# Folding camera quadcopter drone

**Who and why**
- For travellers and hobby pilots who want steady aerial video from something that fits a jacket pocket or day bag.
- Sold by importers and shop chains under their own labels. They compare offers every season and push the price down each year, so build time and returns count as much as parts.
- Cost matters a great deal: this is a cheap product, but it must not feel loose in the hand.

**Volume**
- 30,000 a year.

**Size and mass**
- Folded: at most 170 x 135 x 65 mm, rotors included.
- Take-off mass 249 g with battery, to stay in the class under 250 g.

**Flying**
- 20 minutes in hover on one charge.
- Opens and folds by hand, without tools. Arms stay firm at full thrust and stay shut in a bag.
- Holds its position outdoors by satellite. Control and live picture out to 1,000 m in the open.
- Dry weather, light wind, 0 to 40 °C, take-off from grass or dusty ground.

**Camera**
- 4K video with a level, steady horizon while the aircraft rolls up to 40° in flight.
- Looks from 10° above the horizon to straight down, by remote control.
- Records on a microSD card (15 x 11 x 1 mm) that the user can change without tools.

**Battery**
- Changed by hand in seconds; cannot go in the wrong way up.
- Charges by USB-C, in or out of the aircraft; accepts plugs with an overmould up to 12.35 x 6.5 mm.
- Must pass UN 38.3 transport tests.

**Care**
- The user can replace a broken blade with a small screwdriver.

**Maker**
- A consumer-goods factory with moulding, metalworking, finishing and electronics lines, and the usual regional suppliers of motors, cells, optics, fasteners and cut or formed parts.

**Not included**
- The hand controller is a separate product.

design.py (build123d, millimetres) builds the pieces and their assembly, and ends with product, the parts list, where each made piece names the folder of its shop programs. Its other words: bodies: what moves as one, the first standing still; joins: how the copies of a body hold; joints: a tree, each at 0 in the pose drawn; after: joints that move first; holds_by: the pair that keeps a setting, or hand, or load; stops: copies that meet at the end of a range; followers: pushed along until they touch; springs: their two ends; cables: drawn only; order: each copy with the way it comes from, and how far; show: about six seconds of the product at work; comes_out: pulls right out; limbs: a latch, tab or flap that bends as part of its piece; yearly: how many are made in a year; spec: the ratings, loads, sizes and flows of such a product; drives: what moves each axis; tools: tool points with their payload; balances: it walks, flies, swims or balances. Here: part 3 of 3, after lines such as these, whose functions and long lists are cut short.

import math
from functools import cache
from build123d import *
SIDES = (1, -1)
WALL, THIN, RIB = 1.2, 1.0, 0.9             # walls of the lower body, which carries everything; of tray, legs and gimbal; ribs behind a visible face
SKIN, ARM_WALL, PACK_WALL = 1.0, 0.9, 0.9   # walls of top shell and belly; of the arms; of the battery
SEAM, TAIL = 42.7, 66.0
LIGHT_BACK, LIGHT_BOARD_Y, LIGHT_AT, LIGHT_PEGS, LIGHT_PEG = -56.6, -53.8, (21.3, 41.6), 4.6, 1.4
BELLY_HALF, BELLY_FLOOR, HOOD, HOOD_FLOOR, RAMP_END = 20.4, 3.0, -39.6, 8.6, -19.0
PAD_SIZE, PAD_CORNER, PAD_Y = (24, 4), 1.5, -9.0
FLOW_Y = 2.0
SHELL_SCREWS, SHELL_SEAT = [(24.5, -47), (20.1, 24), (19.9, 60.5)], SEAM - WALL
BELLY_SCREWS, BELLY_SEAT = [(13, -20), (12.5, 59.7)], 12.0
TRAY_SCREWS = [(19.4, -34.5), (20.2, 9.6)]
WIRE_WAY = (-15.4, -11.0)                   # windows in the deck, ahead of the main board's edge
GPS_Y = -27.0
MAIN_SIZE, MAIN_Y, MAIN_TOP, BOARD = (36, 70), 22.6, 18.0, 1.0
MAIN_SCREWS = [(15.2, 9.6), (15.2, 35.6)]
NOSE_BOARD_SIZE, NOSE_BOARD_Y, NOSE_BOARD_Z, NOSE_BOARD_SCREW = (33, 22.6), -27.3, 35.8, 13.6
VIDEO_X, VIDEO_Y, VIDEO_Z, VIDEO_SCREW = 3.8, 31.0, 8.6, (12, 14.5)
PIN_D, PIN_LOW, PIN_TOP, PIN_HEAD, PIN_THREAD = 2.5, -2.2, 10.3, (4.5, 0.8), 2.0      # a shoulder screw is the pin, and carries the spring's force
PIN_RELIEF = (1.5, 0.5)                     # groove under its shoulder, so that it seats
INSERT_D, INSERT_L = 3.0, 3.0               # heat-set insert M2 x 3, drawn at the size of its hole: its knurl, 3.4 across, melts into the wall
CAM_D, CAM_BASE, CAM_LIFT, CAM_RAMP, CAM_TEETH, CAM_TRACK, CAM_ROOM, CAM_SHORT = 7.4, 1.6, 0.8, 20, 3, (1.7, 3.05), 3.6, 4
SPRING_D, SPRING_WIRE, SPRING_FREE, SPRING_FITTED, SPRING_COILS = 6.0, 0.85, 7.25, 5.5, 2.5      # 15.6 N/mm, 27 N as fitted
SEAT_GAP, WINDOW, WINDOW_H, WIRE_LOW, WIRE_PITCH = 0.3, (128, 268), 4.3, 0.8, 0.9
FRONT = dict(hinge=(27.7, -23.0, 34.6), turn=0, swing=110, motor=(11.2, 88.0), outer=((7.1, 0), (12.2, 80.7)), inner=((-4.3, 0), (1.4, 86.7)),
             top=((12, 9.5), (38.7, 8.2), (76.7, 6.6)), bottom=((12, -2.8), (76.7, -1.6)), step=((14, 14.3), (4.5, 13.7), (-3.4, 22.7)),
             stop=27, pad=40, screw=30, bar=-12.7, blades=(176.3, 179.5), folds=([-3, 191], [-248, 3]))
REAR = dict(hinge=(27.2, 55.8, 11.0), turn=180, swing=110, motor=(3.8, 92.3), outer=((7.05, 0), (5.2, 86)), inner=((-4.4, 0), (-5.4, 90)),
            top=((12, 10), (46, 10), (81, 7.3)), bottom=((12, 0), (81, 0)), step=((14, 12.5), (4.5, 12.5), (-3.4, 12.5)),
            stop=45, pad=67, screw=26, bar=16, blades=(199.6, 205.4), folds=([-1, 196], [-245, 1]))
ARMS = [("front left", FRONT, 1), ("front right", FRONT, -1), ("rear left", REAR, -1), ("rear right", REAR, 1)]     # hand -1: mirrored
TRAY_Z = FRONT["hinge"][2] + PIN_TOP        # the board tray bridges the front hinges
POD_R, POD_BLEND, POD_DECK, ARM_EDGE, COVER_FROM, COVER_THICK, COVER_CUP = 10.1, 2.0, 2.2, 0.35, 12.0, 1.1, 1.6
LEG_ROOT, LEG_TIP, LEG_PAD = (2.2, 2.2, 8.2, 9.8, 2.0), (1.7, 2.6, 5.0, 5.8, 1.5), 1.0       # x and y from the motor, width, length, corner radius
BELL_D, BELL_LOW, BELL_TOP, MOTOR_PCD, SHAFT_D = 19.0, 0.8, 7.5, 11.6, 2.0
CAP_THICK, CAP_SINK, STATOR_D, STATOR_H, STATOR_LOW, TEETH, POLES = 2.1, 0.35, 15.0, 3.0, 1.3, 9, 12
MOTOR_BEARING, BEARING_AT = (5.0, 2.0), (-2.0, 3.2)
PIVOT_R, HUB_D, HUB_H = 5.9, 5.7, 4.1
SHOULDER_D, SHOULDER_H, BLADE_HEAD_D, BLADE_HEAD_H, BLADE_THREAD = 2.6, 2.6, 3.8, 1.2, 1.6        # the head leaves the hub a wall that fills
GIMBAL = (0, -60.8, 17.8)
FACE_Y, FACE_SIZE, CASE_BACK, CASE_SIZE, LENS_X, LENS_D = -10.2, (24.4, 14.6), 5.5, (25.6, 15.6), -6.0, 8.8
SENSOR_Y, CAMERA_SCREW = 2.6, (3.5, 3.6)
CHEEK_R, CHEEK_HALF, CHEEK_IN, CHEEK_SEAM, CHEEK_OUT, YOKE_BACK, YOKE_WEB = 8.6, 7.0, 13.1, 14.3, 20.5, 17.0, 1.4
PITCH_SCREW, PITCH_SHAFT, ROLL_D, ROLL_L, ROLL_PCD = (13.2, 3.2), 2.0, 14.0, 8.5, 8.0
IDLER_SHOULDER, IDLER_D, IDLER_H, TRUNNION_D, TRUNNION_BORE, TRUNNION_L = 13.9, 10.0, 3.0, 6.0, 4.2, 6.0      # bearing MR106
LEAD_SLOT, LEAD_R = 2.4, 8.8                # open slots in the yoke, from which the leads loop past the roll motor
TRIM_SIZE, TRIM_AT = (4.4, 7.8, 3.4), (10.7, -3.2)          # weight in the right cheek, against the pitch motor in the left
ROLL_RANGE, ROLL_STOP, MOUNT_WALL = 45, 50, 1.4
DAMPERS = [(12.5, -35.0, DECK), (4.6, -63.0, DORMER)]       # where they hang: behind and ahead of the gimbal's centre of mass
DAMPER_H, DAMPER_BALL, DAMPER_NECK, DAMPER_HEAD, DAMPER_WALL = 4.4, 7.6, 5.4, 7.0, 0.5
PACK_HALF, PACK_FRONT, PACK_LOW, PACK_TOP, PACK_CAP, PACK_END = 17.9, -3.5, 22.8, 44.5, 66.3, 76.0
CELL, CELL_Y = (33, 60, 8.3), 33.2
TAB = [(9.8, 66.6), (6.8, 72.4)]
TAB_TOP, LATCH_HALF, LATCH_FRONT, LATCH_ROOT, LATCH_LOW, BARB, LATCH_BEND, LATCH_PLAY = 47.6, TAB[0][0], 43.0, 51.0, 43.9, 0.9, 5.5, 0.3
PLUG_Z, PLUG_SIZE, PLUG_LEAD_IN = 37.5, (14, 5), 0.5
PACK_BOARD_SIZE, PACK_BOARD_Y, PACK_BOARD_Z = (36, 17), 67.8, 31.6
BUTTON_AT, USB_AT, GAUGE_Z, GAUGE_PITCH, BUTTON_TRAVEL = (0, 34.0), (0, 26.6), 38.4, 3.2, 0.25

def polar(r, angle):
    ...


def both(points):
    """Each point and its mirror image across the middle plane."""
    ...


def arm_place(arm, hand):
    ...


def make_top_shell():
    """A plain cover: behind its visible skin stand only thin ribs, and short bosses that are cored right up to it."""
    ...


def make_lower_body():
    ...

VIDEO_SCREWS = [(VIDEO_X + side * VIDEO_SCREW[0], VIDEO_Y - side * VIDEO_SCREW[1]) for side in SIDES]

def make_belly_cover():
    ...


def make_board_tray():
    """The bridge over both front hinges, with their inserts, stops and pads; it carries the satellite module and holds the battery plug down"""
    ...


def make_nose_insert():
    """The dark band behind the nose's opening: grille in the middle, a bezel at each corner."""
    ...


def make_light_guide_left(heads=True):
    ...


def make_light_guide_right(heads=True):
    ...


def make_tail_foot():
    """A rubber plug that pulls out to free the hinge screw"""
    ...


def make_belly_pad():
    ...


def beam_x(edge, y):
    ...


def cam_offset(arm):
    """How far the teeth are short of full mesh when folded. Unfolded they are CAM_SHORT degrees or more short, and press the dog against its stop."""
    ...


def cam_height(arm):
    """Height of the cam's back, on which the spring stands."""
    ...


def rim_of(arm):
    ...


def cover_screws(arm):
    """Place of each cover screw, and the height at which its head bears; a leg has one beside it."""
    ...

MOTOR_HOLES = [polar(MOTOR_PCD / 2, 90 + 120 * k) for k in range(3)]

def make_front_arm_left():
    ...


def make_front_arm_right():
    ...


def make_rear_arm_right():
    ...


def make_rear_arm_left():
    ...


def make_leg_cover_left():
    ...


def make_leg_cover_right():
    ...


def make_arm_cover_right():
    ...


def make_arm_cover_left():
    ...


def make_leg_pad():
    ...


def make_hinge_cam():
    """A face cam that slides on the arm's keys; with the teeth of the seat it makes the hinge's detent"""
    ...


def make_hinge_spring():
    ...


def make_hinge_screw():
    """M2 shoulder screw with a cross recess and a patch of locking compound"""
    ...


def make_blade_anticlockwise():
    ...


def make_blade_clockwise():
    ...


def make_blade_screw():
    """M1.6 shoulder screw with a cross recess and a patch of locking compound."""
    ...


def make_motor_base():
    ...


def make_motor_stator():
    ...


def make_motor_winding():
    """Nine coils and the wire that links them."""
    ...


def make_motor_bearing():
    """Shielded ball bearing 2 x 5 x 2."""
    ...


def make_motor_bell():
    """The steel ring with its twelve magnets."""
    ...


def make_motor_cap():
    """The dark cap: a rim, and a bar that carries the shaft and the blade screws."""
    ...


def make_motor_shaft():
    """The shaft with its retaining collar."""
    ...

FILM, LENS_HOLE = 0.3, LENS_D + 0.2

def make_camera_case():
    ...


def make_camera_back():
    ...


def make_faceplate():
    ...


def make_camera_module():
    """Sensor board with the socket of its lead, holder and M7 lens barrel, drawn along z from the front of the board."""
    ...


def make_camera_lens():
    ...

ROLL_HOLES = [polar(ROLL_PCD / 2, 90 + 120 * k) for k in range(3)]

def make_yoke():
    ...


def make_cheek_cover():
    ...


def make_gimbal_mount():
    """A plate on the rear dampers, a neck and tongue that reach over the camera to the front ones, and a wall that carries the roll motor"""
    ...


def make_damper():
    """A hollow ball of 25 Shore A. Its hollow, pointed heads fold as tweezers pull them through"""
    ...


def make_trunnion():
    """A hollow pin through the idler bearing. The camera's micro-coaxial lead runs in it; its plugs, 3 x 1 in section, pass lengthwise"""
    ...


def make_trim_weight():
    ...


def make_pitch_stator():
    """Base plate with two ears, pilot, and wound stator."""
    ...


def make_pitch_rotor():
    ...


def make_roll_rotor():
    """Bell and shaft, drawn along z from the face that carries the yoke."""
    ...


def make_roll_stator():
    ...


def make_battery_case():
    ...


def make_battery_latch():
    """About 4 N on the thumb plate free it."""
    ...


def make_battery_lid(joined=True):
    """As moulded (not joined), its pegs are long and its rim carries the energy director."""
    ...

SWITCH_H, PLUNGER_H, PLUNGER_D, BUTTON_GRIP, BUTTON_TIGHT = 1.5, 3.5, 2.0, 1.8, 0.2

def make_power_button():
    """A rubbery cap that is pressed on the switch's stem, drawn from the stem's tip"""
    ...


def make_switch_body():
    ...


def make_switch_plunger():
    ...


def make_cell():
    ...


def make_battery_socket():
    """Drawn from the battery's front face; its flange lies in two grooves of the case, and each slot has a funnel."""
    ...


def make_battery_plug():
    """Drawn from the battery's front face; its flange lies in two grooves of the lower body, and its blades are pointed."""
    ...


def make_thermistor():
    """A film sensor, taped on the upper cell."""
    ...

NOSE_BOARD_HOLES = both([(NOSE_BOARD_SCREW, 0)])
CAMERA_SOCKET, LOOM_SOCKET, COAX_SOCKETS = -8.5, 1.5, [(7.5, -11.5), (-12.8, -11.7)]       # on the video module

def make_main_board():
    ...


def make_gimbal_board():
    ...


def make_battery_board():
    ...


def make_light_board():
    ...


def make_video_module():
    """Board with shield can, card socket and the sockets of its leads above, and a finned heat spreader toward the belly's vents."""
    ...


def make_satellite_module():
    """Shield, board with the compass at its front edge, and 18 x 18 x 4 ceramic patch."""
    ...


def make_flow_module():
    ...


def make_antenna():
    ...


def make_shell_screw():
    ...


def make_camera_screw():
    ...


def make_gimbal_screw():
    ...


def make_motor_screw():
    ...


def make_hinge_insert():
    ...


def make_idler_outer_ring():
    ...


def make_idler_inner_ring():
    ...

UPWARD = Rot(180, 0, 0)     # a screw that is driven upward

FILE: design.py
AFT, FORWARD, LEFT, RIGHT = Rot(-90, 0, 0), Rot(90, 0, 0), Rot(0, 90, 0), Rot(0, -90, 0)      # where a piece's z points


def on_arm(arm, hand, x, y, z):
    return arm_place(arm, hand) * Pos(hand * x, y, z)


HINGES = [arm_place(arm, hand) for _, arm, hand in ARMS]
MOTORS = [on_arm(arm, hand, *arm["motor"], rim_of(arm)) for _, arm, hand in ARMS]
ROTORS = [motor * Rot(0, 0, hand * arm["bar"]) for motor, (_, arm, hand) in zip(MOTORS, ARMS)]
# Each rotor's outer and inner blade: its pivot, and its angle to the rotor's bar
PIVOTS = [rotor * Pos(hand * side * PIVOT_R, 0, BELL_TOP) * Rot(0, 0, hand * (angle - arm["bar"]))
          for rotor, (_, arm, hand) in zip(ROTORS, ARMS) for side, angle in zip(SIDES, arm["blades"])]
CLOCKWISE = [hand > 0 for _, _, hand in ARMS for _ in SIDES]
LEG_END = Vector(FRONT["motor"]) + (*LEG_TIP[:2], -FRONT["hinge"][2])
ANTENNA_AT = Vector(FRONT["motor"]) + (LEG_ROOT[0] - LEG_ROOT[2] / 2 + THIN + 0.02, LEG_TIP[1], FRONT["bottom"][-1][1])      # on the leg's inner wall
LEG_LEAN = math.degrees(math.atan2(LEG_END.X - LEG_TIP[2] / 2 + THIN + 0.02 - ANTENNA_AT.X, ANTENNA_AT.Z - LEG_END.Z - LEG_PAD))
AXES = Pos(GIMBAL)
CELL_TOP, CELL_END = PACK_LOW + PACK_WALL + 2 * CELL[2], CELL_Y + CELL[1] / 2      # 3.3 under the lid, 1.4 under the deep end of the latch's well: room to swell
THERMISTOR_AT = (12.8, CELL_END - 8)
SWITCH_AT = Pos(BUTTON_AT[0], PACK_BOARD_Y + BOARD, BUTTON_AT[1]) * AFT

if __name__ == "__main__":
    shell_screw, motor_screw, gimbal_screw, camera_screw = make_shell_screw(), make_motor_screw(), make_gimbal_screw(), make_camera_screw()
    cam, spring, pin, insert, blade_screw, damper = make_hinge_cam(), make_hinge_spring(), make_hinge_screw(), make_hinge_insert(), make_blade_screw(), make_damper()
    base, stator, winding, bearing = make_motor_base(), make_motor_stator(), make_motor_winding(), make_motor_bearing()
    bell, cap, shaft = make_motor_bell(), make_motor_cap(), make_motor_shaft()
    clockwise, anticlockwise = make_blade_clockwise(), make_blade_anticlockwise()
    foot, leg_pad, antenna, light_board, cell = make_tail_foot(), make_leg_pad(), make_antenna(), make_light_board(), make_cell()
    assembly = Compound(children=[
        Pos() * make_lower_body(),  # Lower body-1
        Pos() * make_top_shell(),  # Top shell-1
        Pos() * make_belly_cover(),  # Belly cover-1
        Pos() * make_board_tray(),  # Board tray-1
        Pos() * make_nose_insert(),  # Nose insert-1
        Pos() * make_light_guide_left(),  # Light guide left-1
        Pos() * make_light_guide_right(),  # Light guide right-1
        *[Pos(x, LIGHT_BOARD_Y + 0.8, z) * FORWARD * light_board for x, z in both([LIGHT_AT])],  # Light board
        *[Pos(x, y, 0) * foot for x, y, _ in both([REAR["hinge"]])],  # Tail foot
        Pos(0, PAD_Y, 0) * make_belly_pad(),  # Belly pad-1
        Pos(0, MAIN_Y, MAIN_TOP) * Rot(0, 180, 0) * make_main_board(),  # Main board-1
        Pos(0, NOSE_BOARD_Y, NOSE_BOARD_Z) * make_gimbal_board(),  # Gimbal board-1
        Pos(VIDEO_X, VIDEO_Y, VIDEO_Z) * make_video_module(),  # Video module-1
        Pos(0, GPS_Y, TRAY_Z + THIN) * make_satellite_module(),  # Satellite module-1
        Pos(0, FLOW_Y, BELLY_FLOOR + 2.4) * make_flow_module(),  # Flow module-1
        Pos(0, PACK_FRONT, PLUG_Z) * make_battery_plug(),  # Battery plug-1
        HINGES[0] * make_front_arm_left(),  # Front arm left-1
        HINGES[1] * make_front_arm_right(),  # Front arm right-1
        HINGES[2] * make_rear_arm_left(),  # Rear arm left-1
        HINGES[3] * make_rear_arm_right(),  # Rear arm right-1
        HINGES[0] * make_leg_cover_left(),  # Leg cover left-1
        HINGES[1] * make_leg_cover_right(),  # Leg cover right-1
        HINGES[2] * make_arm_cover_left(),  # Arm cover left-1

        HINGES[3] * make_arm_cover_right(),  # Arm cover right-1
        *[on_arm(FRONT, hand, *LEG_END) * leg_pad for hand in SIDES],  # Leg pad
        *[on_arm(FRONT, hand, *ANTENNA_AT) * Rot(0, 0, 90 - 90 * hand) * Rot(0, -LEG_LEAN, 0) * antenna for hand in SIDES],  # Antenna
        *[hinge * Pos(0, 0, PIN_LOW) * UPWARD * pin for hinge in HINGES],  # Hinge screw
        *[hinge * Pos(0, 0, PIN_TOP) * UPWARD * insert for hinge in HINGES],  # Hinge insert
        *[on_arm(arm, hand, 0, 0, cam_height(arm)) * Rot(0, 0, -hand * cam_offset(arm)) * UPWARD * cam for _, arm, hand in ARMS],  # Hinge cam
        *[on_arm(arm, hand, 0, 0, cam_height(arm)) * spring for _, arm, hand in ARMS],  # Hinge spring
        *[motor * base for motor in MOTORS],  # Motor base
        *[motor * stator for motor in MOTORS],  # Motor stator
        *[motor * winding for motor in MOTORS],  # Motor winding
        *[motor * Pos(0, 0, z) * bearing for motor in MOTORS for z in BEARING_AT],  # Motor bearing
        *[rotor * bell for rotor in ROTORS],  # Motor bell
        *[rotor * cap for rotor in ROTORS],  # Motor cap
        *[rotor * shaft for rotor in ROTORS],  # Motor shaft
        *[pivot * Pos(0, 0, 0.05) * clockwise for pivot, cw in zip(PIVOTS, CLOCKWISE) if cw],  # Blade clockwise
        *[pivot * Pos(0, 0, 0.05) * anticlockwise for pivot, cw in zip(PIVOTS, CLOCKWISE) if not cw],  # Blade anticlockwise
        *[pivot * Rot(0, 0, 10) * blade_screw for pivot in PIVOTS],  # Blade screw
        AXES * make_gimbal_mount(),  # Gimbal mount-1
        *[Pos(x, y, level - DAMPER_H / 2) * damper for x, y, level in both(DAMPERS)],  # Damper
        AXES * Pos(0, YOKE_BACK, 0) * AFT * make_roll_stator(),  # Roll stator-1
        AXES * Pos(0, YOKE_BACK, 0) * AFT * make_roll_rotor(),  # Roll rotor-1
        AXES * make_yoke(),  # Yoke-1
        *[AXES * Rot(0, turn, 0) * make_cheek_cover() for turn in (0, 180)],  # Cheek cover
        AXES * make_pitch_stator(),  # Pitch stator-1
        AXES * make_pitch_rotor(),  # Pitch rotor-1
        AXES * Pos(-IDLER_SHOULDER, 0, 0) * RIGHT * make_idler_outer_ring(),  # Idler outer ring-1
        AXES * Pos(-IDLER_SHOULDER, 0, 0) * RIGHT * make_idler_inner_ring(),  # Idler inner ring-1
        AXES * Pos(-IDLER_SHOULDER - IDLER_H, 0, 0) * RIGHT * make_trunnion(),  # Trunnion-1
        AXES * Pos(-CHEEK_SEAM - TRIM_SIZE[0] / 2, *TRIM_AT) * make_trim_weight(),  # Trim weight-1
        AXES * make_camera_case(),  # Camera case-1
        AXES * make_camera_back(),  # Camera back-1
        AXES * Pos(0, FACE_Y + FILM, 0) * FORWARD * make_faceplate(),  # Faceplate-1
        AXES * Pos(LENS_X, SENSOR_Y, 0) * FORWARD * make_camera_module(),  # Camera module-1
        AXES * Pos(LENS_X, SENSOR_Y, 0) * FORWARD * make_camera_lens(),  # Camera lens-1
        Pos() * make_battery_case(),  # Battery case-1
        Pos() * make_battery_lid(),  # Battery lid-1
        Pos() * make_battery_latch(),  # Battery latch-1
        *[Pos(0, CELL_Y, PACK_LOW + PACK_WALL + CELL[2] * level) * cell for level in (0.5, 1.5)],  # Cell
        Pos(*THERMISTOR_AT, CELL_TOP) * make_thermistor(),  # Thermistor-1
        Pos(0, PACK_FRONT, PLUG_Z) * make_battery_socket(),  # Battery socket-1
        Pos(0, PACK_BOARD_Y, PACK_BOARD_Z) * FORWARD * Rot(0, 180, 0) * make_battery_board(),  # Battery board-1
        SWITCH_AT * make_switch_body(),  # Switch body-1
        SWITCH_AT * make_switch_plunger(),  # Switch plunger-1
        SWITCH_AT * Pos(0, 0, SWITCH_H + PLUNGER_H) * make_power_button(),  # Power button-1
        *[Pos(x, y, SHELL_SEAT) * UPWARD * shell_screw for x, y in both(SHELL_SCREWS)],  # Shell screw
        *[Pos(x, y, BELLY_SEAT) * UPWARD * shell_screw for x, y in both(BELLY_SCREWS)],  # Shell screw
        *[Pos(x, y, TRAY_Z + THIN) * shell_screw for x, y in both(TRAY_SCREWS)],  # Shell screw
        *[Pos(x, y, MAIN_TOP - BOARD) * UPWARD * shell_screw for x, y in both(MAIN_SCREWS)],  # Shell screw
        *[Pos(x, NOSE_BOARD_Y, NOSE_BOARD_Z + BOARD) * shell_screw for x, _ in NOSE_BOARD_HOLES],  # Shell screw
        *[Pos(x, y, VIDEO_Z + BOARD) * shell_screw for x, y in VIDEO_SCREWS],  # Shell screw
        *[on_arm(arm, hand, *at) * UPWARD * shell_screw for _, arm, hand in ARMS for at in cover_screws(arm)],  # Shell screw
        *[motor * Pos(x, y, -POD_DECK - WALL) * UPWARD * motor_screw for motor in MOTORS for x, y in MOTOR_HOLES],  # Motor screw
        *[AXES * Pos(x, YOKE_BACK - YOKE_WEB, z) * FORWARD * motor_screw for x, z in ROLL_HOLES],  # Motor screw
        *[AXES * Pos(x, YOKE_BACK + ROLL_L + MOUNT_WALL, z) * AFT * motor_screw for x, z in ROLL_HOLES],  # Motor screw
        *[AXES * Pos(CHEEK_SEAM + 0.8, PITCH_SCREW[0], side * PITCH_SCREW[1]) * LEFT * gimbal_screw for side in SIDES],  # Gimbal screw
        *[AXES * Pos(CAMERA_SCREW[0], CASE_BACK + THIN, side * CAMERA_SCREW[1]) * AFT * camera_screw for side in SIDES],  # Camera screw
    ])


# ---------------------------------------------------------------- the product
CHAMPAGNE, DARK = "#c2b9b3 plastic", "#3b3b3d plastic"
MOTOR = "brushless outrunner motor 1503, 2400 rpm/V, 7.4 V 30 W"
ROLL_MOTOR, PITCH_MOTOR = "gimbal motor 14 x 8.5, two Hall sensors, 7.4 V 1 W", "gimbal motor 12.6 x 4.6, two Hall sensors, 7.4 V 1 W"
IDLER = "ball bearing MR106ZZ, 6 x 10 x 3"
SWITCH = "tactile switch 5.2 x 5.2 x 5, 1.6 N"
NAMES = [name for name, _, _ in ARMS]
ARM_COPIES = ["Front arm left-1", "Front arm right-1", "Rear arm left-1", "Rear arm right-1"]
COVER_COPIES = ["Leg cover left-1", "Leg cover right-1", "Arm cover left-1", "Arm cover right-1"]
STOP_COPIES = ["Board tray-1"] * 2 + ["Lower body-1"] * 2
SEAT_COPIES = ["Lower body-1"] * 2 + ["Belly cover-1"] * 2
BLADE_COPIES = [f"Blade {'clockwise' if cw else 'anticlockwise'}-{CLOCKWISE[:k + 1].count(cw)}" for k, cw in enumerate(CLOCKWISE)]
BLADE_NAMES = [f"{name} {which} blade" for name in NAMES for which in ("outer", "inner")]
# The swing that brings each blade straight out from its rotor
FLUNG = [round(arm["bar"] + 180 + 90 * side - angle, 1) for _, arm, _ in ARMS for side, angle in zip(SIDES, arm["blades"])]
UNFOLDED = {f"{name} hinge": arm["swing"] for name, arm, _ in ARMS}
UP, DOWN, FRONT_WAY, BACK_WAY = [0, 0, 1], [0, 0, -1], [0, -1, 0], [0, 1, 0]


def made(name, material, finish, **more):
    return {name: {"folder": name.lower().replace(" ", "_"), "material": material, "finish": finish, **more}}


def bought(name, what, finish, material, grams, **more):
    return {name: {"bought": what, "finish": finish, "material": material, "grams": grams, **more}}


def tapped(places, start, end):
    return [{"male": False, "d": 1.6, "pitch": 0.35, "from": [x, y, start], "to": [x, y, end]} for x, y in places]


def copies(name, first, count=1):
    return [f"{name}-{first + k}" for k in range(count)]


def point(place, *at):
    return [round(v, 2) for v in (place * Pos(*at or (0, 0, 0))).position]


def put(what, way=None, travel=30):
    return {"put": [what] if isinstance(what, str) else what, **({"from": way, "travel": travel} if way else {})}


def stator_copies(k):
    return [f"Motor base-{k + 1}", f"Motor stator-{k + 1}", f"Motor winding-{k + 1}", *copies("Motor bearing", 2 * k + 1, 2)]


def rotor_copies(k):
    return [f"Motor bell-{k + 1}", f"Motor cap-{k + 1}", f"Motor shaft-{k + 1}"]


def cover_screw_copies(k):
    counts = [len(cover_screws(arm)) for _, arm, _ in ARMS]
    return copies("Shell screw", 23 + sum(counts[:k]), counts[k])


def arm_steps(k):
    steps = [put(ARM_COPIES[k]), put(stator_copies(k) + rotor_copies(k), UP, 15), put(copies("Motor screw", 3 * k + 1, 3), DOWN, 12), put(COVER_COPIES[k], DOWN, 12),
             put(cover_screw_copies(k), DOWN, 12)]
    if k < 2:
        steps[3:4] = [{"group": f"{NAMES[k]} leg", "steps": [put(COVER_COPIES[k]), put(f"Antenna-{k + 1}", UP), put(f"Leg pad-{k + 1}", DOWN, 8)]}, put(f"@{NAMES[k]} leg", DOWN, 12)]
    steps += [put(BLADE_COPIES[2 * k + 1], UP, 12), put(BLADE_COPIES[2 * k], UP, 12), put(copies("Blade screw", 2 * k + 1, 2), UP, 12)]
    steps += [put(f"Hinge spring-{k + 1}", DOWN, 12), put(f"Hinge cam-{k + 1}", DOWN, 12)]      # set on its keys at the bench, where grease keeps it
    return {"group": NAMES[k], "steps": steps}


def lead(d, colour, *runs):
    """A cable through runs of points, each run on one body; it heads from the point before to the point after."""
    points = [(body, Vector(p)) for body, *run in runs for p in run]
    around = [points[0], *points, points[-1]]
    ways = [((p - a).normalized() if p != a else Vector()) + ((b - p).normalized() if p != b else Vector()) for (_, a), (_, p), (_, b) in zip(around, points, around[2:])]
    return {"d": d, "finish": colour, "through": [[body, [round(v, 2) for v in p], [round(v, 3) for v in way.normalized()]] for (body, p), way in zip(points, ways)]}


def loom(count, *points, way=1):
    """Wires side by side in the body, spread to the 1.0 pitch of the plug at each end. From the red one, on pin 1, they count toward +x (way 1) or -x."""
    pitches = [1.0, *[0.65] * (len(points) - 2), 1.0]
    return [lead(0.6, ("red rubber", "black rubber", "white rubber")[min(k, 2)], ("body", *[(x + way * (k - (count - 1) / 2) * pitch, y, z) for (x, y, z), pitch in zip(points, pitches)]))
            for k in range(count)]


MOTOR_PADS, FRONT_PADS_Y, REAR_PADS_Y, SUPPLY_PADS = (8.2, 11.9, 15.6), -9.6, 54.8, 2.5
GIMBAL_PLUG_Y, SATELLITE_PLUG_Y, VIDEO_PLUG_Y = -3.0, 3.6, 53.4
LIGHT_PLUGS, SENSOR_PLUG, ROLL_PLUG, PITCH_PLUG, LINK_PLUG = [(13, -35.6), (7, -35.6)], (-11.5, -35.6), (-10, -19.3), (10, -19.3), (0, -19.3)
PACK_TABS, STRAP_X, STRAP_Z = [(-13, 25.4), (-7.5, 31.0), (-7.5, 33.8), (13, 34.4)], 13, 37.9      # the cells' tabs: minus, the two in the middle, plus
THERMISTOR_PADS = [(6.4, 31.8), (8.0, 31.8)]
LIGHT_PADS = (1, -2)
DROP_Y = sum(WIRE_WAY) / 2 - 0.4            # where the leads come down past the main board's edge
NOSE_TOP, MAIN_FACE, VIDEO_TOP, VIDEO_FRONT = NOSE_BOARD_Z + BOARD, MAIN_TOP - BOARD, VIDEO_Z + BOARD, VIDEO_Y - VIDEO_SCREW[1] - 2.5


def along_arm(arm, hand, level):
    """A wire's way along the beam's inner wall and round the knuckle's boss, at one level of the ribbon."""
    wall = [(beam_x(arm["inner"], y) + 2.65, y, level + rise) for y, rise in ((67, 1.2), (56, 1.2), (30, 1.2), (13, 1))]
    return [point(on_arm(arm, hand, *p)) for p in (*wall, (-1.5, 7.4, level), (-2.7, 4.7, level), (-4.8, 2.6, level), (-6.6, 1.2, level))]


def motor_wire(k, phase):
    name, arm, hand = ARMS[k]
    (mx, my), rim, level, side = arm["motor"], rim_of(arm), WIRE_LOW + WIRE_PITCH * phase, SIDES[k % 2]
    x, z, pad = mx + (phase - 1), arm["hinge"][2] + level, side * MOTOR_PADS[2 - phase]
    pod = [point(on_arm(arm, hand, *p)) for p in ((x, my - 5.4, rim + 0.8), (x, my - 5.6, rim - 1.8), (x - 0.8, my - 8.2, rim - 4.4), (x - 2.4, my - 13, rim - 4.4))]
    if arm is FRONT:
        drop = side * (16.4 - 2 * phase)
        inside = [(side * 18.3, -18.4, z), (side * 17.3, -14.8, z), (drop + side * 0.3, DROP_Y + 0.4 * phase, z - 1.6), (drop, DROP_Y, 30), (pad, DROP_Y, 19.5), (pad, DROP_Y + 1, 16.2),
                  (pad, FRONT_PADS_Y - 1.2, 16), (pad, FRONT_PADS_Y, MAIN_FACE)]
    else:
        pad = side * MOTOR_PADS[phase]
        inside = [(side * 18, REAR_PADS_Y + 1.2 * (1 - phase), 13.4), (pad + side * 1.6, REAR_PADS_Y + 0.6 * (1 - phase), 13.6 + 0.2 * phase), (pad, REAR_PADS_Y, 16), (pad, REAR_PADS_Y, MAIN_FACE)]
    return lead(0.8, ("black rubber", "red rubber", "white rubber")[phase], (f"{name} arm", *pod, *along_arm(arm, hand, level)), ("body", *inside))


def antenna_lead(k):
    name, arm, hand = ARMS[k]
    (mx, my), z, level = arm["motor"], arm["bottom"][-1][1], WIRE_LOW + 3 * WIRE_PITCH
    pod = [point(on_arm(arm, hand, *p)) for p in ((ANTENNA_AT.X + 0.9, ANTENNA_AT.Y + 1.4, z - 2), (ANTENNA_AT.X + 0.9, ANTENNA_AT.Y + 1.2, z - 0.5), (mx - 0.2, my + 2, z + 2.6), (mx - 1.4, my - 1, z + 2.9), (mx - 2, my - 7, z + 2.8), (mx - 3.4, my - 13, z + 3))]
    x, y = VIDEO_X + COAX_SOCKETS[k][0], VIDEO_Y + COAX_SOCKETS[k][1]
    inside = [(18.3, -18.4, arm["hinge"][2] + level), (18.1, -14.2, 37), (17.8, -12.8, 33), (17.7, -13.4, 27), (17.5, -18, 22.5), (17.5, -26, 21), (17.5, -29.5, 16.5), (17.5, -26, 12.4), (17.2, -12, 11),
              (15, 2, 10.5), (abs(x), y - 7, 12.4), (abs(x), y, VIDEO_TOP + 1.2)]
    return lead(0.8, "grey rubber", (f"{name} arm", *pod, *along_arm(arm, hand, level)), ("body", *[(hand * x, y, h) for x, y, h in inside]))


def in_gimbal(*points):
    return [point(AXES, *p) for p in points]


def past_roll_motor(side, z):
    """From a slot of the yoke, a slack loop beside the roll motor to the back of the mount."""
    return (in_gimbal((side * 13.6, 13.8, z), (side * 10.6, 14.6, z), (side * (LEAD_R + 0.1), 16.6, z), (side * LEAD_R, 19, z)),
            in_gimbal((side * 10.6, 27, z - 1), (side * 9.6, 33, z - 1), (side * 7.6, 39, z)))


def up_to_gimbal_board(x, *on_top):
    return [(x, DROP_Y - 2, 22), (x, DROP_Y, 28), (x, DROP_Y, 38), *on_top, (*on_top[-1][:2], NOSE_TOP)]


def gimbal_motor_leads(k, colour):
    """The three phases (0) or the four sensor cores (1) of the roll and the pitch motor, each a twisted bundle."""
    z, pin = k - 0.5, 3.5 * k - 2
    in_yoke, loop = past_roll_motor(1, z)
    roll = in_gimbal((-6.2, YOKE_BACK + ROLL_L - 1.2, 3.2 - k), (-8.6, YOKE_BACK + ROLL_L - 0.4, 4.4 - k), (-8.6, 32, 4.4 - k), (-7.6 + k, 40, 4.4))
    return [lead(0.8, colour, ("body", *roll, *up_to_gimbal_board(k - 7.6, (ROLL_PLUG[0] + pin + 1, -16.4, 42.6), (ROLL_PLUG[0] + pin, ROLL_PLUG[1], 41)))),
            lead(0.8, colour, ("yoke", *in_gimbal((14.8, 11, z), (14.7, 12.4, z)), *in_yoke),
                 ("body", *loop, *up_to_gimbal_board(7.6 + k, (PITCH_PLUG[0] + pin - 1, -16.4, 42.6), (PITCH_PLUG[0] + pin, PITCH_PLUG[1], 41))))]


def camera_lead(d, z, *onward):
    """A branch of the camera's micro-coaxial lead: over the lens barrel, through the trunnion and the right cheek, and past the roll motor."""
    in_yoke, loop = past_roll_motor(-1, z)
    inside = in_gimbal((0, SENSOR_Y - 1, 4 + z), (-1.2, -0.4, 4.6 + z), (-6, -1, 5 + z), (-9.2, -1, 3.2 + z), (-10.9, -1, 0.6 + z), (-14, -1.1, z), (-17, -0.4, z))
    return lead(d, "black rubber", ("camera", *inside), ("yoke", *in_gimbal((-18.4, 2.6, z), (-18.4, 6.4, z), (-16.8, 11, z)), *in_yoke), ("body", *loop, *onward))


def supply_lead(side, colour):
    """From the battery plug to the main board, twisted with its fellow."""
    twist = [(side * x, DROP_Y - 0.2 + side * y, z) for k, z in enumerate((33, 30.2, 27.4, 24.6, 21.8)) for x, y in [polar(0.85, 90 * k)]]
    return lead(1.6, colour, ("body", (side * 1.6, PACK_FRONT - 6.5, PLUG_Z), (side * 0.9, -12.4, PLUG_Z - 1), *twist, (side, DROP_Y - 0.4, 18), (side * 1.8, -12.4, 15.9),
                              (side * SUPPLY_PADS, FRONT_PADS_Y - 0.8, 15.9), (side * SUPPLY_PADS, FRONT_PADS_Y, MAIN_FACE)))


def strap(side, colour):
    """An insulated strap from the battery's socket to its board. Plus and minus lie on one another, and part only behind the cells."""
    z = PACK_TOP - THIN - 0.6 - 0.25 * side
    run = [(side * 1.6, PACK_FRONT + 3.5, PLUG_Z + PLUG_SIZE[1] / 2), (side * 0.8, PACK_FRONT + 4.4, z - 0.8), (0.6, 4, z), (6, 18, z), (STRAP_X + 1, 34, z), (STRAP_X + 1, CELL_END - 6, z), (STRAP_X + 1, CELL_END - 3, z)]
    behind = [(STRAP_X, CELL_END + 1, z - 1)] if side > 0 else [(STRAP_X + 0.4, CELL_END + 1.4, z - 0.8), (10, CELL_END + 2.2, 39.4), (-10, CELL_END + 2.2, 39)]
    return lead(0.4, colour, ("battery", *run, *behind, (side * STRAP_X, PACK_BOARD_Y - 1.2, STRAP_Z + 0.3), (side * STRAP_X, PACK_BOARD_Y, STRAP_Z)))


# Supply rails
#   7.4 V, 16 A peak (4.8 A in hover): two cells in series, through the battery board's 20 A fuse, protection switches and power switch, two copper straps 4 x 0.4,
#     the blade connector and two twisted 18 AWG leads to the main board
#   5 V, 1 A: step-down converter on the main board, for the video, flow and satellite modules and the camera
#   3.3 V, 0.2 A: a regulator on the main board and one on the gimbal board, for processors, sensors and receiver
#   5 V, 2 A from USB-C: the battery board's charger, which balances the cells and reads their thermistor, with the pack switched on or off
# Loads
#   four rotor motors, each 1.8 A at 7,100 rpm in hover and 3.8 A at 10,600 rpm for seconds, cooled by the rotor's wash: sensorless controllers U4 to U7 on the main board
#     with six MOSFETs each, three 26 AWG PTFE wires through each arm
#   roll and pitch motors, 0.3 A at most each, with two Hall sensors each: drivers on the gimbal board, seven cores each; the pitch motor's loop past the roll motor
#   camera: one micro-coaxial lead through the trunnion and past the roll motor; 20 cores go to the video module, and four from its inertial sensor (I2C, 1 MHz), with their shields, to a five-way plug on the gimbal board
#   flow module: a flat lead to the video module
#   two nose lights, each two LEDs in series at 20 mA at most: a switch on the gimbal board, two wires and a two-way plug each
#   gimbal board, video module and satellite module: looms of four, four and six wires from the main board; two antennas: a coaxial lead from the video module through each front arm
#   no brakes, fans or stop button: the battery's button switches the pack off, and the flight processor can hold all four controllers in reset by one line, which opens all their MOSFETs
# Motor and supply leads come round the main board's edge; they are set in its holes, soldered and fixed with silicone from the open belly.
# The leads to the video module are long enough to be plugged in with the belly held 30 mm off.
# An arm's wires have a loop of 12 mm in the body, which winds round the knuckle's boss as it unfolds; they are drawn taut, and a flat lead as one cord of its thickness
CABLES = [
    *[motor_wire(k, phase) for k in range(4) for phase in range(3)],
    *[antenna_lead(k) for k in range(2)],
    supply_lead(1, "red rubber"), supply_lead(-1, "black rubber"),
    *loom(4, (*LINK_PLUG, NOSE_TOP), (0, LINK_PLUG[1] + 0.2, 40.6), (-2.2, -16.4, 42.8), (-4, DROP_Y, 39), (-4.2, DROP_Y, 28), (-4.6, DROP_Y - 0.6, 15), (-3.6, -10, 10.8), (0, -6, 10.8),
          (0, GIMBAL_PLUG_Y, 13.6), (0, GIMBAL_PLUG_Y, MAIN_FACE)),
    *loom(6, (2, GPS_Y + 10, TRAY_Z + 2.8), (2.6, -15.2, TRAY_Z + 2.9), (4, -13.2, TRAY_Z + 1), (4.4, -13.2, 39), (4.4, -13.2, 28), (5.2, DROP_Y - 0.8, 15), (4, -9.6, 9.8), (0.6, 0, 10),
          (0, SATELLITE_PLUG_Y, 13.6), (0, SATELLITE_PLUG_Y, MAIN_FACE)),
    *loom(4, (0, VIDEO_PLUG_Y, MAIN_FACE), (0, VIDEO_PLUG_Y - 0.4, 12.6), (0, 49, 11.6), (0, 40, 12.8), (2, 24, 13.4), (VIDEO_X + LOOM_SOCKET, 12.4, 13.6), (VIDEO_X + LOOM_SOCKET, 10.2, 12.2),
          (VIDEO_X + LOOM_SOCKET, 12, VIDEO_TOP + 1.3), (VIDEO_X + LOOM_SOCKET, VIDEO_FRONT, VIDEO_TOP + 1.3), way=-1),
    lead(0.4, "#b5651d plastic", ("body", (0, FLOW_Y + 5.5, 7.8), (0, 11, 7.6), (0, VIDEO_FRONT, VIDEO_Z - 0.5))),
    *[lead(0.6, colour, ("body", (side * LIGHT_AT[0] + way * LIGHT_PADS[0], LIGHT_BOARD_Y + 0.8, LIGHT_AT[1] + LIGHT_PADS[1]), (side * (LIGHT_AT[0] - 1.6) + way, -50.8, LIGHT_AT[1] - 1.2),
                         (side * 15 + way / 2, -43, 41.4), *([(-12.6, -38.2 + way / 3, 43), (4, -37.6 + way / 3, 43)] if side < 0 else []),
                         (x + way / 2, y, 41), (x + way / 2, y, NOSE_TOP)))
      for side, (x, y) in zip(SIDES, LIGHT_PLUGS) for way, colour in zip(SIDES, ("red rubber", "black rubber"))],
    *gimbal_motor_leads(0, "black rubber"), *gimbal_motor_leads(1, "grey rubber"),
    camera_lead(0.7, 0.7, *up_to_gimbal_board(-8.7, (-10, -16.6, 43.4), (-10.6, -20, 43.8), (-11.5, -30, 43.4), (*SENSOR_PLUG, 41))),
    camera_lead(1.3, -0.4, (-7.6, -17, 11), (-8.6, -11, 7.6), (-14.4, -6, 7), (-15.4, 1, 7.2), (-12, 7.4, 8.4), (-5.6, 10.4, 9.8), (VIDEO_X + CAMERA_SOCKET, VIDEO_FRONT, VIDEO_TOP + 0.5)),
    # Inside the battery: the cells' tabs, welded to the board while it lies flat and then folded; the straps to the socket; the thermistor's wires
    *[lead(0.3, "nickel", ("battery", (x, CELL_END, level), (x, CELL_END + 1.4, level + 2.4), (x, CELL_END + 3, z - 0.8), (x, PACK_BOARD_Y, z)))
      for (x, z), level in zip(PACK_TABS, [CELL_TOP - CELL[2] * deep for deep in (1.5, 1.5, 0.5, 0.5)])],
    strap(1, "red plastic"), strap(-1, "black plastic"),
    *[lead(0.4, "white rubber", ("battery", (THERMISTOR_AT[0] + k - 0.5, THERMISTOR_AT[1] + 4, CELL_TOP + 0.25), (11.6 + k / 2, CELL_END, CELL_TOP + 0.4), (9 + k / 2, CELL_END + 1, 38),
                                 (x, PACK_BOARD_Y - 1.4, z + 0.4), (x, PACK_BOARD_Y, z))) for k, (x, z) in enumerate(THERMISTOR_PADS)],
]

product = {
    "name": "Folding camera quadcopter",
    "yearly": 30000,
    "pieces": {
        **{k: v for name in ("Lower body", "Top shell", "Belly cover", "Front arm left", "Front arm right", "Rear arm left", "Rear arm right", "Leg cover left", "Leg cover right",
                             "Arm cover left", "Arm cover right") for k, v in made(name, "ABS", CHAMPAGNE).items()},
        **made("Battery latch", "PC-ABS", CHAMPAGNE),
        **made("Board tray", "ABS", DARK),
        **made("Battery case", "PC-ABS V0", CHAMPAGNE),
        **made("Battery lid", "PC-ABS V0", CHAMPAGNE, set=True),
        **{k: v for name in ("Nose insert", "Yoke", "Cheek cover", "Camera case", "Camera back") for k, v in made(name, "ASA", DARK).items()},
        **{k: v for name in ("Light guide left", "Light guide right") for k, v in made(name, "PC", "#2f7bff plastic", set=True).items()},
        **{k: v for name in ("Blade clockwise", "Blade anticlockwise") for k, v in made(name, "PA6-GF30", "#4a4b4d plastic").items()},
        **{k: v for name in ("Tail foot", "Belly pad", "Leg pad") for k, v in made(name, "rubber EPDM", "dark grey rubber").items()},
        **{k: v for name in ("Main board", "Gimbal board", "Battery board", "Light board") for k, v in made(name, "FR4", "green plastic").items()},
        **made("Gimbal mount", "PC", DARK),
        **made("Power button", "TPE", "dark grey rubber"),
        **made("Damper", "silicone", "dark grey rubber"),
        **made("Faceplate", "PET", "#9a9b9d plastic"),
        **made("Trunnion", "PA6-GF30", "black plastic"),
        **made("Hinge cam", "acetal (POM)", "white plastic"),
        **made("Hinge spring", "spring steel", "blackened steel"),
        **made("Blade screw", "bolt steel 23MnB4", "blackened steel", threads=[{"male": True, "d": BLADE_THREAD, "pitch": 0.35, "from": [0, 0, 0], "to": [0, 0, -CAP_THICK]}]),
        **made("Hinge screw", "bolt steel 23MnB4", "blackened steel",
               threads=[{"male": True, "d": PIN_THREAD, "pitch": 0.4, "from": [0, 0, PIN_LOW - PIN_TOP - PIN_RELIEF[1]], "to": [0, 0, PIN_LOW - PIN_TOP - INSERT_L]}]),
        **bought("Motor base", MOTOR, "black paint", "aluminium 6061-T6", 0.5, threads=tapped(MOTOR_HOLES, -POD_DECK, 0)),
        **bought("Motor stator", MOTOR, "dark grey paint", "electrical steel M270-35A", 1.7),
        **bought("Motor winding", MOTOR, "copper", "copper", 1.6),
        **bought("Motor bearing", MOTOR, "steel", "bearing steel 100Cr6", 0.2),
        **bought("Motor bell", MOTOR, "chrome", "steel DC01", 3.1),
        **bought("Motor cap", MOTOR, "#2a2a2c paint", "aluminium 6061-T6", 0.7, threads=tapped(both([(PIVOT_R, 0)]), BELL_TOP - CAP_SINK, BELL_TOP - CAP_THICK)),
        **bought("Motor shaft", MOTOR, "steel", "stainless steel 420", 0.3),
        **bought("Roll stator", ROLL_MOTOR, "black paint", "aluminium 6061-T6", 2.6, threads=tapped([(x, -y) for x, y in ROLL_HOLES], ROLL_L, ROLL_L - 2.4)),
        **bought("Roll rotor", ROLL_MOTOR, "black paint", "steel DC01", 2.4, threads=tapped([(x, -y) for x, y in ROLL_HOLES], 0, 2.3)),
        **bought("Pitch stator", PITCH_MOTOR, "aluminium", "aluminium 6061-T6", 1.7),
        **bought("Pitch rotor", PITCH_MOTOR, "black paint", "steel DC01", 1.5),
        **bought("Camera module", "4K camera module with M7 lens and inertial sensor, 5 V 0.6 W", "#1c1c1e plastic", "PC", 2.2),
        **bought("Camera lens", "4K camera module with M7 lens and inertial sensor, 5 V 0.6 W", "#26205c plastic", "glass", 0.1),
        **bought("Video module", "5 GHz Wi-Fi video module with push-push card socket and heat spreader, 5 V 2 W", "aluminium", "aluminium 6063-T6", 8),
        **bought("Satellite module", "GPS, GLONASS and BDS module with 18 mm patch, compass and shield, 5 V 0.2 W", "#d9c7a0 plastic", "ceramic", 8),
        **bought("Flow module", "optical flow camera module, 5 V 0.2 W", "black plastic", "PC", 0.8),
        **bought("Antenna", "5 GHz strip antenna 24 x 2.6", "black plastic", "FR4", 0.1),
        **bought("Cell", "lithium polymer pouch cell 833360, 3.7 V 1600 mAh 15 C", "aluminium", "aluminium 3003-H14", 32),
        **bought("Battery socket", "blade connector socket, 4 way, 20 A", "black plastic", "PA6-GF30 V0", 0.8),
        **bought("Battery plug", "blade connector plug, 4 way, 20 A", "black plastic", "PA6-GF30 V0", 1.0),
        **bought("Switch body", SWITCH, "steel", "PA6-GF30", 0.08),
        **bought("Switch plunger", SWITCH, "brass", "brass C260", 0.02),
        **bought("Thermistor", "film NTC thermistor 100k, B 4100, on leads", "#b5651d plastic", "PET", 0.05),
        **bought("Idler outer ring", IDLER, "steel", "bearing steel 100Cr6", 0.45),
        **bought("Idler inner ring", IDLER, "steel", "bearing steel 100Cr6", 0.25),
        **bought("Trim weight", "adhesive tungsten balance weight 2.1 g", "steel", "tungsten alloy", 2.1),
        "Hinge insert": {"bought": "INSERT M2x3"},
        "Shell screw": {"bought": "TAPPING 1.7x5"},
        "Camera screw": {"bought": "TAPPING 1.7x8"},
        "Gimbal screw": {"bought": "TAPPING 1.4x4"},
        "Motor screw": {"bought": "ISO7045 M1.6x3"},      # set with locking compound
    },
    "bodies": {
        "body": ["Lower body-1"],
        **{f"{name} arm": [ARM_COPIES[k], COVER_COPIES[k], *stator_copies(k), *copies("Motor screw", 3 * k + 1, 3), *cover_screw_copies(k), f"Hinge spring-{k + 1}",
                           *([f"Leg pad-{k + 1}", f"Antenna-{k + 1}"] if k < 2 else [])] for k, name in enumerate(NAMES)},
        **{f"{name} cam": [f"Hinge cam-{k + 1}"] for k, name in enumerate(NAMES)},
        **{f"{name} rotor": [*rotor_copies(k), *copies("Blade screw", 2 * k + 1, 2)] for k, name in enumerate(NAMES)},
        **{name: [copy] for name, copy in zip(BLADE_NAMES, BLADE_COPIES)},
        "yoke": ["Yoke-1", "Roll rotor-1", "Pitch stator-1", "Idler outer ring-1", "Trim weight-1", *copies("Cheek cover", 1, 2), *copies("Gimbal screw", 1, 2), *copies("Motor screw", 13, 3)],
        "camera": ["Camera case-1", "Camera back-1", "Faceplate-1", "Camera module-1", "Camera lens-1", "Pitch rotor-1", "Trunnion-1", "Idler inner ring-1", *copies("Camera screw", 1, 2)],
        "battery": ["Battery case-1", "Battery lid-1", "Battery latch-1", *copies("Cell", 1, 2), "Thermistor-1", "Battery socket-1", "Battery board-1", "Switch body-1"],
        "button": ["Power button-1", "Switch plunger-1"],
    },
    "joins": [
        *[[f"Light guide {side}-1", "Nose insert-1", "glue"] for side in ("left", "right")],
        *[[f"Light guide {side}-1", f"Light board-{k + 1}", "stake"] for k, side in enumerate(("left", "right"))],
        *[[copy, "Belly cover-1", "glue"] for copy in ("Belly pad-1", "Flow module-1")],
        *[[copy, "Belly cover-1", "press"] for copy in copies("Tail foot", 1, 2)],
        *[[f"Hinge insert-{k + 1}", copy, "press"] for k, copy in enumerate(STOP_COPIES)],      # pressed in hot, so that the plastic flows into the knurl
        *[[f"{name}-{k + 1}", COVER_COPIES[k], "glue"] for name in ("Leg pad", "Antenna") for k in range(2)],
        *[[cover, arm, "glue"] for cover, arm in zip(COVER_COPIES, ARM_COPIES)],      # solvent-bonded; the screws draw it home
        *[[damper, plate, "snap"] for damper in copies("Damper", 1, 4) for plate in ("Lower body-1", "Gimbal mount-1")],
        *[[copy, "Yoke-1", "glue"] for copy in (*copies("Cheek cover", 1, 2), "Trim weight-1")],
        ["Satellite module-1", "Board tray-1", "glue"],
        ["Idler outer ring-1", "Yoke-1", "glue"], ["Trunnion-1", "Camera case-1", "glue"], ["Trunnion-1", "Idler inner ring-1", "glue"],
        ["Pitch rotor-1", "Camera case-1", "glue"], ["Faceplate-1", "Camera case-1", "glue"],
        ["Cell-1", "Battery case-1", "glue"], ["Cell-2", "Cell-1", "glue"], ["Thermistor-1", "Cell-2", "glue"],      # double-sided tape, as under the faceplate, belly pad, antennas and satellite module
        ["Battery lid-1", "Battery case-1", "weld"],      # ultrasonic
        ["Battery lid-1", "Battery latch-1", "stake"],
        ["Switch body-1", "Battery board-1", "solder"],
        ["Power button-1", "Switch plunger-1", "press"],
    ],

    "joints": [
        *[{"name": f"{name} hinge", "type": "hinge", "on": "body", "moves": f"{name} arm", "at": point(HINGES[k]), "axis": [0, 0, -hand], "range": [0, arm["swing"]],
           "holds_by": [f"Hinge cam-{k + 1}", SEAT_COPIES[k]], **({"after": {f"{NAMES[k - 2]} hinge": FRONT["swing"]}} if arm is REAR else {})} for k, (name, arm, hand) in enumerate(ARMS)],
        *[{"name": f"{name} detent", "type": "slide", "on": f"{name} arm", "moves": f"{name} cam", "at": point(HINGES[k]), "axis": UP, "range": [0, CAM_LIFT]} for k, name in enumerate(NAMES)],
        *[{"name": f"{name} motor", "type": "hinge", "on": f"{name} arm", "moves": f"{name} rotor", "at": point(MOTORS[k]), "axis": [0, 0, -hand], "after": UNFOLDED} for k, (name, _, hand) in enumerate(ARMS)],
        *[{"name": name, "type": "hinge", "on": f"{NAMES[k // 2]} rotor", "moves": name, "at": point(PIVOTS[k]), "axis": [0, 0, ARMS[k // 2][2]], "range": ARMS[k // 2][1]["folds"][k % 2],
           "holds_by": "load", "after": UNFOLDED} for k, name in enumerate(BLADE_NAMES)],
        # The gimbal's ranges are the controller's in flight (on the ground it keeps within 30 degrees of roll); both axes are balanced. Unpowered,
        # the yoke's lugs meet the mount at ROLL_STOP and the camera meets the yoke, before a lead is wrung
        {"name": "roll", "type": "hinge", "on": "body", "moves": "yoke", "at": list(GIMBAL), "axis": BACK_WAY, "range": [-ROLL_RANGE, ROLL_RANGE]},
        {"name": "pitch", "type": "hinge", "on": "yoke", "moves": "camera", "at": list(GIMBAL), "axis": [1, 0, 0], "range": [-25, 105]},
        {"name": "battery", "type": "slide", "on": "body", "moves": "battery", "at": [0, TAIL, PLUG_Z], "axis": BACK_WAY, "range": [0, 72], "comes_out": True, "after": {"latch": LATCH_BEND},
         "holds_by": ["latch", "Top shell-1"]},
        {"name": "button", "type": "slide", "on": "battery", "moves": "button", "at": point(SWITCH_AT), "axis": FRONT_WAY, "range": [0, BUTTON_TRAVEL], "holds_by": ["Switch plunger-1", "Switch body-1"]},
    ],
    "limbs": [{"name": "latch", "of": "Battery latch-1", "box": [[-LATCH_HALF - 0.2, LATCH_ROOT, SEAM], [LATCH_HALF + 0.2, TAB[1][1] + 0.2, 50]], "at": [0, LATCH_ROOT, LATCH_LOW + WALL / 2],
               "axis": [-1, 0, 0], "range": [0, LATCH_BEND]}],
    "stops": [
        *[{"joint": f"{name} hinge", "at": angle, "between": [ARM_COPIES[k], STOP_COPIES[k]]} for k, (name, arm, _) in enumerate(ARMS) for angle in (0, arm["swing"])],
        {"joint": "battery", "at": 0, "between": ["Battery socket-1", "Battery plug-1"]},
        {"joint": "button", "at": BUTTON_TRAVEL, "between": ["Switch plunger-1", "Switch body-1"]},
    ],
    "followers": [{"joint": f"{name} detent", "between": [f"Hinge cam-{k + 1}", SEAT_COPIES[k]], "toward": -1} for k, name in enumerate(NAMES)],
    "springs": [{"copy": f"Hinge spring-{k + 1}", "from": [f"{name} arm", point(HINGES[k], 0, 0, cam_height(arm) + SPRING_FITTED)], "to": [f"{name} cam", point(HINGES[k], 0, 0, cam_height(arm))]} for k, (name, arm, _) in enumerate(ARMS)],
    "drives": [
        *[{"joint": f"{name} motor", "by": [f"Motor base-{k + 1}", f"Motor shaft-{k + 1}"], "rated": 0.008, "peak": 0.015, "speed": 14000 * 6} for k, name in enumerate(NAMES)],      # the motor's speed at its rated torque
        {"joint": "roll", "by": ["Roll stator-1", "Roll rotor-1"], "rated": 0.003, "peak": 0.0045, "speed": 120},
        {"joint": "pitch", "by": ["Pitch stator-1", "Pitch rotor-1"], "rated": 0.002, "peak": 0.003, "speed": 120},
    ],
    "tools": [{"on": "Camera case-1", "at": point(AXES, LENS_X, FACE_Y, 0), "payload_kg": 0}],
    "balances": True,
    "cables": CABLES,
    "order": [
        put("Lower body-1"), put(copies("Hinge insert", 3, 2), DOWN),
        {"group": "camera", "steps": [put("Camera case-1"), put(["Camera module-1", "Camera lens-1"], BACK_WAY, 20), put("Camera back-1", BACK_WAY, 8), put(copies("Camera screw", 1, 2), BACK_WAY, 12), put("Faceplate-1", FRONT_WAY, 5)]},
        {"group": "gimbal", "steps": [
            put("Yoke-1"), put(["Roll rotor-1", "Roll stator-1"], BACK_WAY, 10), put(copies("Motor screw", 13, 3), FRONT_WAY), put(["Idler outer ring-1", "Idler inner ring-1"], [-1, 0, 0], 8),
            put("@camera", FRONT_WAY), put(["Pitch stator-1", "Pitch rotor-1"], [1, 0, 0], 12), put(copies("Gimbal screw", 1, 2), [1, 0, 0], 10), put("Trunnion-1", [-1, 0, 0], 10), put("Trim weight-1", [-1, 0, 0], 10),
            put("Cheek cover-1", [1, 0, 0], 10), put("Cheek cover-2", [-1, 0, 0], 10), put("Gimbal mount-1", BACK_WAY, 15), put(copies("Motor screw", 16, 3), BACK_WAY), put(copies("Damper", 1, 4), UP, 8)]},
        put("@gimbal", DOWN),
        put("Gimbal board-1", UP), put(copies("Shell screw", 19, 2), UP), put("Battery plug-1", UP),
        arm_steps(0), put("@front left", UP, 50), arm_steps(1), put("@front right", UP, 50),
        {"group": "bridge", "steps": [put("Board tray-1"), put(copies("Hinge insert", 1, 2), DOWN)]},
        put("@bridge", UP), put(copies("Shell screw", 11, 4), UP), put(copies("Hinge screw", 1, 2), DOWN, 40), put("Satellite module-1", UP),
        {"group": "nose", "steps": [put("Nose insert-1"), put(["Light guide left-1", "Light guide right-1"], BACK_WAY, 20), put(copies("Light board", 1, 2), BACK_WAY, 6)]},
        put("@nose", UP), put("Top shell-1", UP, 40), put(copies("Shell screw", 1, 6), DOWN, 45),
        put("Main board-1", DOWN), put(copies("Shell screw", 15, 4), DOWN),
        arm_steps(2), put("@rear left", DOWN, 40), arm_steps(3), put("@rear right", DOWN, 40),
        {"group": "belly", "steps": [put("Belly cover-1"), put(["Video module-1", "Flow module-1"], UP), put(copies("Shell screw", 21, 2), UP), put("Belly pad-1", DOWN, 8)]},
        put("@belly", DOWN, 40), put(copies("Hinge screw", 3, 2), DOWN), put(copies("Shell screw", 7, 4), DOWN), put(copies("Tail foot", 1, 2), DOWN, 8),
        {"group": "battery", "steps": [
            {"group": "cells", "steps": [put("Cell-1"), put("Cell-2", UP), put("Thermistor-1", UP, 5)]},
            {"group": "charger", "steps": [put("Battery board-1"), put(["Switch body-1", "Switch plunger-1"], BACK_WAY, 5)]},
            {"group": "lid", "steps": [put("Battery lid-1"), put("Battery latch-1", UP, 8)]},
            # Tabs, straps and thermistor are joined to the board on the bench; cells, board and socket then go into the case together
            put("Battery case-1"), put(["@cells", "@charger", "Battery socket-1"], UP), put("@lid", UP, 10), put("Power button-1", BACK_WAY, 6)]},
        put("@battery", BACK_WAY, 80),
    ],
    "show": [
        {"move": {f"{name} hinge": FRONT["swing"] for name in NAMES[:2]}, "seconds": 1},
        {"move": {f"{name} hinge": REAR["swing"] for name in NAMES[2:]}, "seconds": 1},
        {"move": dict(zip(BLADE_NAMES, FLUNG)), "seconds": 0.6},
        {"light": True, "seconds": 0.2},
        {"move": {**{f"{name} motor": 720 for name in NAMES}, "pitch": 90}, "seconds": 1.2, "steady": True},
        {"move": {**{f"{name} motor": 1440 for name in NAMES}, "pitch": 0, "roll": 22}, "seconds": 1.2, "steady": True},
        {"move": {**{f"{name} motor": 2160 for name in NAMES}, "roll": -22}, "seconds": 1.2, "steady": True},
    ],
    "spec": {"grams": 249, "volts": 7.4, "watts": 35, "run_hours": 0.33},
}
